**Kick-off: spring-loaded stud nut for strut channel**

Electrical and mechanical contractors hang cable trays, conduit clamps and brackets on 41.3 mm framing channel. They want a male thread anywhere along it, set from the open side with one hand, often overhead. We will make a stud nut with a spring for this: 500,000 a year, sold by the box. It is a cheap product, and price decides the sale.

**What it must fit**
- Channel to MFMA-4: 41.3 mm square, mouth 22.2 mm, lips turned in 7 mm. The wall is 1.9 mm in 14 gauge and 2.5 to 2.7 mm in 12 gauge.
- Fittings 6.4 mm thick with 14.3 mm holes, and 1/2-13 UNC hexagon nuts. These are bought separately.

**What it must do**
- Go in with a push of no more than 20 N, and come to rest across the channel by feel, no more than 12 degrees past square in either gauge.
- Stay where it is let go, in an upright channel too. The spring must press with at least five times the product's weight.
- Leave at least 28 mm of stud above the channel's face, for two fittings, a washer and a nut.
- In 12 gauge channel, carry a pull of 8 kN without yielding and 6 kN along the channel without slipping.
- Take the 68 Nm to which installers tighten 1/2 in fittings.
- Keep its stud from backing out or winding through while the hexagon nut is run on, tightened or taken off.
- Stay free of rust indoors in dry rooms. It may be moved a few times during fitting-out, then stays for the life of the building.

**Who makes it**
A cold-forming fastener works. Its strip dies take stock up to 8 mm thick.

**Design reasoning**

## What the channel and the wrench demand

The channel's inner walls stand 35.9 to 37.5 mm apart, and its lips' centres 24.1 to 24.9 mm. With a 2.5 mm wall, the floor lies 31.8 mm under the lips' edges.

I size for a pull of 8.9 kN, about a tenth above the brief. The wrench is harder on the parts: 68 Nm / (0.2 × 12.7 mm) gives a preload of about 27 kN.

The block is a short beam. The lips press down on its ends and the stud pulls up in the middle. Each half of the thread pulls at about 3.6 mm from the axis, so the lever is 12.45 − 3.6 = 8.85 mm. At 8.9 kN the moment is 4.45 × 8.85 = 39 Nm.

## Choosing the layout

| Question | Option | Result |
|---|---|---|
| Stud and block | Headed in one piece | The block holds about 7,900 mm³. From an 11.3 mm thread blank that is 79 mm of wire, seven diameters, too much to gather in two blows |
| | Stud welded in | Burns off the zinc, or forces plating after assembly |
| | **Stud screwed through and staked** | Each piece is formed and plated alone |
| Block thickness | 8 mm, from strip | At best 7.3 × 8² / 6 = 78 mm³, so 500 MPa at 8.9 kN: too much for mild steel |
| | 11 mm, headed from wire | About 126 mm³ at the stretched top, so 310 MPa; too weak for 68 Nm, as the weak spots show |
| | **12.7 mm, headed from wire** | About 171 mm³ there, so 230 MPa, with about 15% more steel |
| Holding before tightening | Clip over the lips from outside | Lies in the joint that the fitting must clamp |
| | **Coil spring to the floor** | Stays out of the clamped joint |

## Passing the mouth, then stopping square

The block is 34.9 × 20 mm. Coining the grooves makes the sides bulge to 20.4 mm, which leaves 0.9 mm each side in the mouth.

Four full corners would reach 19.9 mm from the axis, while the nearest wall is at 17.95 mm, so the block could not turn. Four rounded corners would turn, but nothing would stop them. I therefore cut two opposite corners to a 15 mm arc, which stays within 17.45 mm of the axis, and leave the other two full. Turned clockwise, the full corners meet the walls 3 to 5 degrees past square in 12 gauge and 9.5 degrees in 14 gauge.

## Biting the lips

Two grooves, 24.5 mm apart, suit both lip spacings. Each is 5 mm wide at the rim before rolling, so that a lip skewed at the stop in 12 gauge can still enter, and 1.8 mm deep. The inner rim is rolled to 1.5 mm to lead that lip in.

Each groove has four pointed teeth on its outer wall and three between them on the inner wall. Their ridges fall from the walls to the floor. A square 2.5 mm lip rests on them 0.9 mm below the rim. The teeth need a hard skin to mark the channel, and the block needs a tough core to bend, so it is case-hardened about 0.1 mm deep.

## A spring that a thumb can beat

The wire is 1.0 mm and the main coils are 17.6 mm outside. The spring is 42.9 mm long when free. About 4.15 turns work, so the rate is 79,000 × 1⁴ / (8 × 16.6³ × 4.15) = 0.52 N/mm.

- Pushed until the block's top is 1 mm under the lips: 23.8 mm × 0.52 = 12.4 N.
- Seated: 21.9 mm × 0.52 = 11.4 N.

With the same coils, 1.2 mm wire would need 26 N, over the limit. Wire of 0.8 mm would leave 4.7 N, barely five times the weight. At full push the spring is 19.1 mm long, well short of solid.

The top turn narrows to 15.4 mm outside and lies in a recess 15.6 mm across and 1 mm deep. Four lugs of the block's own metal are peened over it. They stay away from the middle of the long sides: the chisel's edge runs 10.7 mm from the axis, and the block ends at 10 mm there.

## Keeping the stud from turning

The stud is 49.8 mm long: 11.7 mm in the block and 38.1 mm above it. The channel's face is 6.1 mm above the seated block, so 32 mm stands clear.

Between the countersinks 10.8 mm of thread engages. On half the pitch cylinder, π × 11.4 × 10.8 / 2 = 193 mm², the preload of 27 kN gives 140 MPa in shear.

Four punch prints on an 11.4 mm circle, the thread's pitch line, crush both threads at the lower end. I expect them to hold about 20 Nm. While the nut is tightened, the preloaded thread in the block resists too, and the stakes should see only the difference.

## Pieces and how they are made

Nothing is bought in except wire. At this volume, dies and automatic machines pay for every piece.

| Piece | Material | Process | What it asks of the shape |
|---|---|---|---|
| Nut body | Mild steel S235 | Cropped from wire, upset and pierced cold; coined; tapped; tumbled; case-hardened; zinc plated | Ends sloped 3 degrees, sloping groove walls, no undercuts |
| Stud | Bolt steel 23MnB4 | Cut from wire, sized, thread rolled, zinc plated | Thread from end to end, chamfered ends |
| Spring | Spring steel | Coiled, stress relieved, zinc plated, baked | One wire size, closed foot |

The block is tapped slightly oversize to leave room for zinc.

## Putting it together

1. Lay the plated body in a nest that clears its teeth.
2. Screw the stud in until its end is level with the recess's floor.
3. Stake that end with four punches.
4. Lay the spring's top turn in the recess, with the rising wire clear of the lugs.
5. Lower a hollow punch over the spring and peen all four lugs in one stroke.
6. Sample the thread, the stud's lock and the fit in channel.

The stud must be staked first, because the spring then surrounds the punches' place.

## Check against the brief

| Target | Verdict |
|---|---|
| Fits channel, fittings and nuts | Not met in 14 gauge, where the block can seat askew, as the weak spots show. The sizes fit: 20.4 mm in the 22.2 mm mouth, 34.9 mm between walls at least 35.9 mm apart, 12.7 mm stud in 14.3 mm holes |
| Push up to 20 N | Met: about 12.4 N |
| Rest within 12 degrees of square | Met: 9.5 degrees at worst, in 14 gauge |
| Spring at least five times the weight | Met: about 11 N against 0.9 N for an estimated 93 g, so friction of 0.08 at the lips holds it in an upright channel |
| 28 mm of stud above the face | Met: 32 mm |
| 8 kN pull without yielding | To be tested: at 8.9 kN the stud sees 97 MPa and the body 230 MPa |
| 6 kN without slip | To be tested: needs a grip of 6 / 27 = 0.22 of the preload |
| 68 Nm tightening | To be tested: the body needs a core of 330 MPa, against an estimated 350 to 440 MPa |
| Stud stays put | To be tested: the stakes' 20 Nm is an estimate, and a rusted nut can beat it |
| No rust indoors | To be tested: all pieces are zinc plated, but staking and peening break the coat |
| Can be moved a few times | To be tested: teeth, stakes and lugs have to be checked after repeated tightening and moving |
| Cheap | Not costed: steel, dies, hardening and plating have to be priced at 500,000 a year |

The body's strength must be proved and the skewed seating cured; the other two points stay open as well:

- **Body strength.** S235 as supplied yields at 235 MPa, so the body depends on quenching to lift its core to an estimated 350 to 440 MPa. At 27 kN the moment is about 119 Nm. An 11 mm section would have to go fully plastic, with the stud bearing on the hole's compressed side, at an estimated 440 MPa, the top of that range. The block is therefore 12.7 mm thick, which lowers the need to 440 × (11 / 12.7)² = 330 MPa, below the whole range. It may still take a slight set, and first pieces must pass the torque test. This costs the extra steel, a stud 1.7 mm longer and 0.9 N more push.
- **Skewed seating.** At the stop in 14 gauge the lips enter only about 0.3 mm. The rolled rims should bring the block back toward square, but friction may stop it. A block left askew can shift later, slacken the joint and let a tray slide or fall. The grooves must be reshaped until tightening draws the lips onto the teeth even from this stop; trials in both gauges have to find the shape, which may cost some bite.
- **Rusted nuts.** A hexagon nut that has rusted fast can overcome the stakes and turn the stud. The staking needs more or deeper prints, unless the buyer agrees that such nuts are cut off; I have no answer on that yet.
- **Peened lugs.** The hard skin may craze where the lugs fold, so samples must be checked for cracks. If there are any, the recess's rim must be kept soft when the body is case-hardened.

## A block that can sit askew overhead

The model that follows still has its first grooves; their new shape isn't drawn in yet. That shape, the torque test and the other open points hold up its release, because trays will hang from this nut above people's heads.

design.py (build123d, millimetres) builds the pieces and their assembly, and ends with product, the parts list, where each made piece names the folder of its shop programs. Its other words: bodies: what moves as one, the first standing still; joins: how the copies of a body hold; joints: a tree, each at 0 in the pose drawn; springs: their two ends; order: each copy with the way it comes from, and how far; show: about six seconds of the product at work; stands: false if it is held, hung or bolted down; set: formed after fitting; hosted: borne by the machine named in part_of; part_of: the larger machine; yearly: how many are made in a year; spec: the ratings, loads, sizes and flows of such a product; lead: screwed in along its way.

FILE: design.py
"""Strut channel stud nut with spring, 1/2-13 x 1-1/2 in, for 41.3 mm channel."""
from build123d import *


# Strut channel 41.3 x 41.3 (MFMA-4), which the nut locks into
STRUT, STRUT_WALL, STRUT_MOUTH, STRUT_LIP = 41.3, 2.5, 22.2, 7

LENGTH, WIDTH, THICK = 34.9, 20, 12.7
EDGE_R, END_R, TURN_R, END_SLOPE = 1.5, 0.7, 15, 3
GROOVE_SPAN = 24.5  # the lips' centres are 24.9 apart in 12 gauge channel and 24.1 in 14 gauge
GROOVE_W, GROOVE_DEPTH, GROOVE_SLOPE = 5, 1.8, 65
FLOOR_Z = THICK - GROOVE_DEPTH
RIM_R = 1.5  # the rolled inner rim leads a skewed lip into the groove
TEETH, TOOTH_PITCH, TOOTH_BASE, TOOTH_REACH, TOOTH_H = 4, 4.8, 4.4, 3.5, 1.4
SWELL_SPAN, SWELL_L, SWELL_H, SWELL = 22, 6, 3, 0.2  # the grooves' metal bulges out under their ends
SINK_TOP = 14
SINK_UNDER = 13.2  # takes the stud's staked end
SEAT_D, SEAT_DEPTH, SEAT_FILLET = 15.6, 1, 0.4  # recess for the spring's top turn
LUG_ANGLES, LUG_ARC = (30, 170, 210, 350), 20  # the recess's rim is peened over the wire, clear of its rise
LUG_ROOT, LUG_TIP = 2.9, 0.5  # thickness of a lug
# Print of the one-sided chisel that leans each lug over; the four stand on a hollow punch round the spring
CHISEL_R, CHISEL_W, CHISEL_DEPTH = 10.7, 1.2, 1.6

# Stud: 1/2-13 UNC-2A in a 2B thread (ASME B1.1)
THREAD_D, THREAD_PITCH, STAND = 12.7, 25.4 / 13, 38.1
STUD_L = THICK - SEAT_DEPTH + STAND
TIP_CHAMFER, DISH_D, DISH_FLOOR, DISH_DEPTH = 0.7, 10.4, 9, 0.4
STAKES, STAKE_CIRCLE, STAKE_D = 4, 11.4, 3  # centre punches crush both threads on the pitch line

# Spring, left-handed: (turns, pitch, radius) from the foot upward
WIRE, COIL_R, TIP_ANGLE = 1, 8.3, 230
CLOSED_PITCH, OPEN_PITCH = 1.1, 10
TOP_R, RISE_PITCH = 7.2, 5.6
COILS = [(1.15, CLOSED_PITCH, COIL_R), (3.65, OPEN_PITCH, COIL_R), (1.2, CLOSED_PITCH, COIL_R),
         (0.5, RISE_PITCH, (COIL_R + TOP_R) / 2), (0.8, 0, TOP_R)]  # it narrows to a flat top turn
SPRING_L = WIRE + sum(turns * pitch for turns, pitch, _ in COILS)

BODY_Z = SPRING_L - SEAT_DEPTH
TO_LIPS = BODY_Z + THICK - (STRUT - STRUT_WALL - STRUT_LIP)  # stroke until the top is level with the lips' edges
PUSH = TO_LIPS + 1  # free to turn
SEATED = TO_LIPS - GROOVE_DEPTH + TOOTH_H * (1 - (GROOVE_W - STRUT_WALL) / 2 / TOOTH_REACH)  # lips on the teeth
STROKE = SPRING_L - (sum(turns for turns, *_ in COILS) + 3) * WIRE  # the coils are all but closed
ON_BASE = (Align.CENTER, Align.CENTER, Align.MIN)
ON_EDGE = (Align.CENTER, Align.MIN)


def toothed_groove():
    """The room of one groove in the face z = 0; the teeth of its two walls alternate."""
    with BuildPart() as tooth:  # its ridge falls from the wall to the floor
        with BuildSketch(Plane.XY.offset(-GROOVE_DEPTH)) as base:
            with Locations((GROOVE_W / 2, 0)):
                Polygon((0, -TOOTH_BASE / 2), (0, TOOTH_BASE / 2), (-TOOTH_REACH, 0), align=None)
        loft([base.sketch.face(), Vertex(GROOVE_W / 2, 0, TOOTH_H - GROOVE_DEPTH)])
    with BuildPart() as groove:
        with BuildSketch(Plane.XZ) as section:
            Trapezoid(GROOVE_W, GROOVE_DEPTH, GROOVE_SLOPE, rotation=180, align=ON_EDGE)
            Rectangle(2 * GROOVE_W, GROOVE_DEPTH, align=ON_EDGE)
            fillet(section.vertices().sort_by_distance((-GROOVE_W / 2, 0))[0], RIM_R)
        extrude(amount=WIDTH, both=True)
        with GridLocations(0, TOOTH_PITCH, 1, TEETH):
            add(tooth, mode=Mode.SUBTRACT)
        with GridLocations(0, TOOTH_PITCH, 1, TEETH - 1):
            add(tooth, rotation=(0, 0, 180), mode=Mode.SUBTRACT)
    return groove.part


def block_half(height):
    """The block above the grooves' floors, or below them for a negative height."""
    outward = Axis((0, 0, FLOOR_Z), (0, 0, height))
    with BuildPart() as half:
        with BuildSketch(Plane.XY.offset(FLOOR_Z)):
            SlotOverall(LENGTH, 2 * TURN_R)  # two corners swing clear of the channel's walls
            Rectangle(LENGTH, WIDTH, mode=Mode.INTERSECT)
            with PolarLocations(0, 2):  # two full corners stop the turn
                Rectangle(LENGTH / 2, WIDTH / 2, align=Align.MIN)
        extrude(amount=height)
        ends = [face for face in half.faces() if abs(face.center().X) > LENGTH / 4]
        draft(ends, Plane(outward.position, z_dir=outward.direction), END_SLOPE)
        fillet(half.edges().filter_by(Axis.X).group_by(outward)[-1], EDGE_R)
        long_faces = half.faces().filter_by_position(Axis.X, -LENGTH / 4, LENGTH / 4)
        rims = long_faces.edges() - half.edges().group_by(outward)[0]
        fillet([edge for edge in rims if abs(edge.center().X) > LENGTH / 4], END_R)
    return half.part


def coined_body(hole):
    halves, groove = [block_half(GROOVE_DEPTH), block_half(-FLOOR_Z)], toothed_groove()
    with BuildPart() as swell:
        with BuildSketch(Plane.XZ):
            Ellipse(SWELL_L / 2, SWELL_H / 2)
            split(bisect_by=Plane.ZX)
        revolve(axis=Axis.X)
    with BuildPart() as body:
        add(halves)
        with Locations((0, 0, FLOOR_Z)), GridLocations(SWELL_SPAN, WIDTH + 2 * SWELL - SWELL_H, 2, 2):
            add(swell)
        with Locations((0, 0, THICK)), PolarLocations(GROOVE_SPAN / 2, 2):
            add(groove, mode=Mode.SUBTRACT)
        Cylinder(SEAT_D / 2, SEAT_DEPTH, align=ON_BASE, mode=Mode.SUBTRACT)
        fillet(body.edges(Select.LAST).group_by(Axis.Z)[-1], SEAT_FILLET)
        with Locations((0, 0, THICK)):
            CounterSinkHole(hole / 2, SINK_TOP / 2, counter_sink_angle=90)
        with Locations(Location((0, 0, SEAT_DEPTH), (180, 0, 0))):
            CounterSinkHole(hole / 2, SINK_UNDER / 2, counter_sink_angle=90)
    return body.part


def make_nut_body(peened=True):
    tapped = coined_body(THREAD_D)  # 1/2-13 UNC right through
    lug_planes = [Plane.XZ.rotated((0, 0, angle - LUG_ARC / 2)) for angle in LUG_ANGLES]
    with BuildPart() as body:
        add(tapped)
        if peened:
            with BuildSketch(*lug_planes):  # each lug wraps the wire as far as its middle
                with Locations((TOP_R, SEAT_DEPTH - WIRE / 2)):
                    Rectangle(LUG_ROOT, WIRE / 2 + LUG_TIP, align=(Align.MIN, Align.MAX))
                    Circle(WIRE / 2, mode=Mode.SUBTRACT)
            revolve(revolution_arc=LUG_ARC)
            with BuildSketch(*lug_planes):
                with Locations((CHISEL_R, CHISEL_DEPTH)):
                    Polygon((0, 0), (-2 * CHISEL_W, -2 * CHISEL_DEPTH), (0, -2 * CHISEL_DEPTH), align=None)
            revolve(revolution_arc=LUG_ARC, mode=Mode.SUBTRACT)
            with Locations((0, 0, SEAT_DEPTH)), PolarLocations(STAKE_CIRCLE / 2, STAKES, 180 / STAKES):
                Cone(STAKE_D / 2, 0, STAKE_D / 2, align=ON_BASE, mode=Mode.SUBTRACT)
    return body.part


def make_stud(staked=True):
    with BuildPart() as stud:
        Cylinder(THREAD_D / 2, STUD_L, align=ON_BASE)
        rims = stud.edges().filter_by(GeomType.CIRCLE).sort_by(Axis.Z)
        chamfer(rims[-1] if staked else rims, TIP_CHAMFER)
        if staked:  # the punches spread the lower end into the body's countersink
            Cone(SINK_UNDER / 2, 0, SINK_UNDER / 2, align=ON_BASE)
            with PolarLocations(STAKE_CIRCLE / 2, STAKES, 180 / STAKES):
                Cone(STAKE_D / 2, 0, STAKE_D / 2, align=ON_BASE, mode=Mode.SUBTRACT)
        with Locations((0, 0, 0), Location((0, 0, STUD_L), (180, 0, 0))):
            Cone(DISH_D / 2, DISH_FLOOR / 2, DISH_DEPTH, align=ON_BASE, mode=Mode.SUBTRACT)
    return stud.part


def make_spring():
    per_turn = 20
    outward = Vector(1, 0, 0).rotate(Axis.Z, TIP_ANGLE)
    points = [outward * COIL_R + (0, 0, WIRE / 2)]
    for turns, pitch, radius in COILS:
        for _ in range(round(turns * per_turn)):
            centre = points[-1] - outward * radius
            outward = outward.rotate(Axis.Z, -360 / per_turn)
            points.append(centre + outward * radius + (0, 0, pitch / per_turn))
    with BuildPart() as spring:
        with BuildLine():
            coil = Spline(points)
        with BuildSketch(Plane(coil @ 0, z_dir=coil % 0)):
            Circle(WIRE / 2)
        sweep()
    return spring.part


if __name__ == "__main__":
    assembly = Compound(children=[
        Location((0, 0, BODY_Z)) * make_nut_body(),  # Nut body-1
        Location((0, 0, BODY_Z + SEAT_DEPTH)) * make_stud(),  # Stud-1
        Location((0, 0, 0)) * make_spring(),  # Spring-1
    ])

THREAD = {"d": THREAD_D, "pitch": THREAD_PITCH}
product = {
    "name": "Strut channel stud nut with spring",
    "yearly": 500000,
    "pieces": {
        "Nut body": {"folder": "nut_body", "material": "mild steel S235",
                     "finish": "zinc steel", "set": True,
                     "threads": [{**THREAD, "male": False, "from": [0, 0, SEAT_DEPTH], "to": [0, 0, THICK]}]},
        "Stud": {"folder": "stud", "material": "bolt steel 23MnB4", "finish": "zinc steel", "set": True,
                 "threads": [{**THREAD, "male": True, "from": [0, 0, 0], "to": [0, 0, STUD_L]}]},
        "Spring": {"folder": "spring", "material": "spring steel", "finish": "zinc steel"}},
    # "foot" is only the spring's lowest turn, on the channel's floor; its top turn is fast to the nut
    "bodies": {"foot": ["Spring-1"], "nut": ["Nut body-1", "Stud-1"]},
    "joins": [["Stud-1", "Nut body-1", "stake"], ["Nut body-1", "Spring-1", "stake"]],
    # The slide is the spring's compression from its free length; the channel guides and preloads it
    "joints": [{"name": "push", "type": "slide", "on": "foot", "moves": "nut", "at": [0, 0, BODY_Z],
                "axis": [0, 0, -1], "range": [0, STROKE], "hosted": True}],
    "springs": [{"copy": "Spring-1", "from": ["foot", [0, 0, 0]], "to": ["nut", [0, 0, SPRING_L]]}],

    "order": [{"put": ["Nut body-1"]},
              {"put": ["Stud-1"], "from": [0, 0, 1], "travel": 15, "lead": THREAD_PITCH, "at": [0, 0, 0]},
              {"put": ["Spring-1"], "from": [0, 0, -1], "travel": 10}],
    # Only the spring's stroke: at full push a hand turns all three pieces together, until the channel's walls stop them
    "show": [{"move": {"push": PUSH}, "seconds": 1.2}, {"move": {"push": SEATED}, "seconds": 1},
             {"move": {"push": PUSH}, "seconds": 0.6}, {"move": {"push": 0}, "seconds": 1}],
    "stands": False,
    "part_of": "strut channel framing",
    "spec": {"size": [LENGTH, WIDTH + 2 * SWELL, BODY_Z + THICK + STAND],
             "grams": 93,
             "mates": [["Nut body-1", "strut nut"], ["Stud-1", "1/2-13"]],
             "loads": [{"on": "Stud-1", "newtons": 8900, "way": [0, 0, 1]}]},  # rated pull-out, against the channel's lips
}
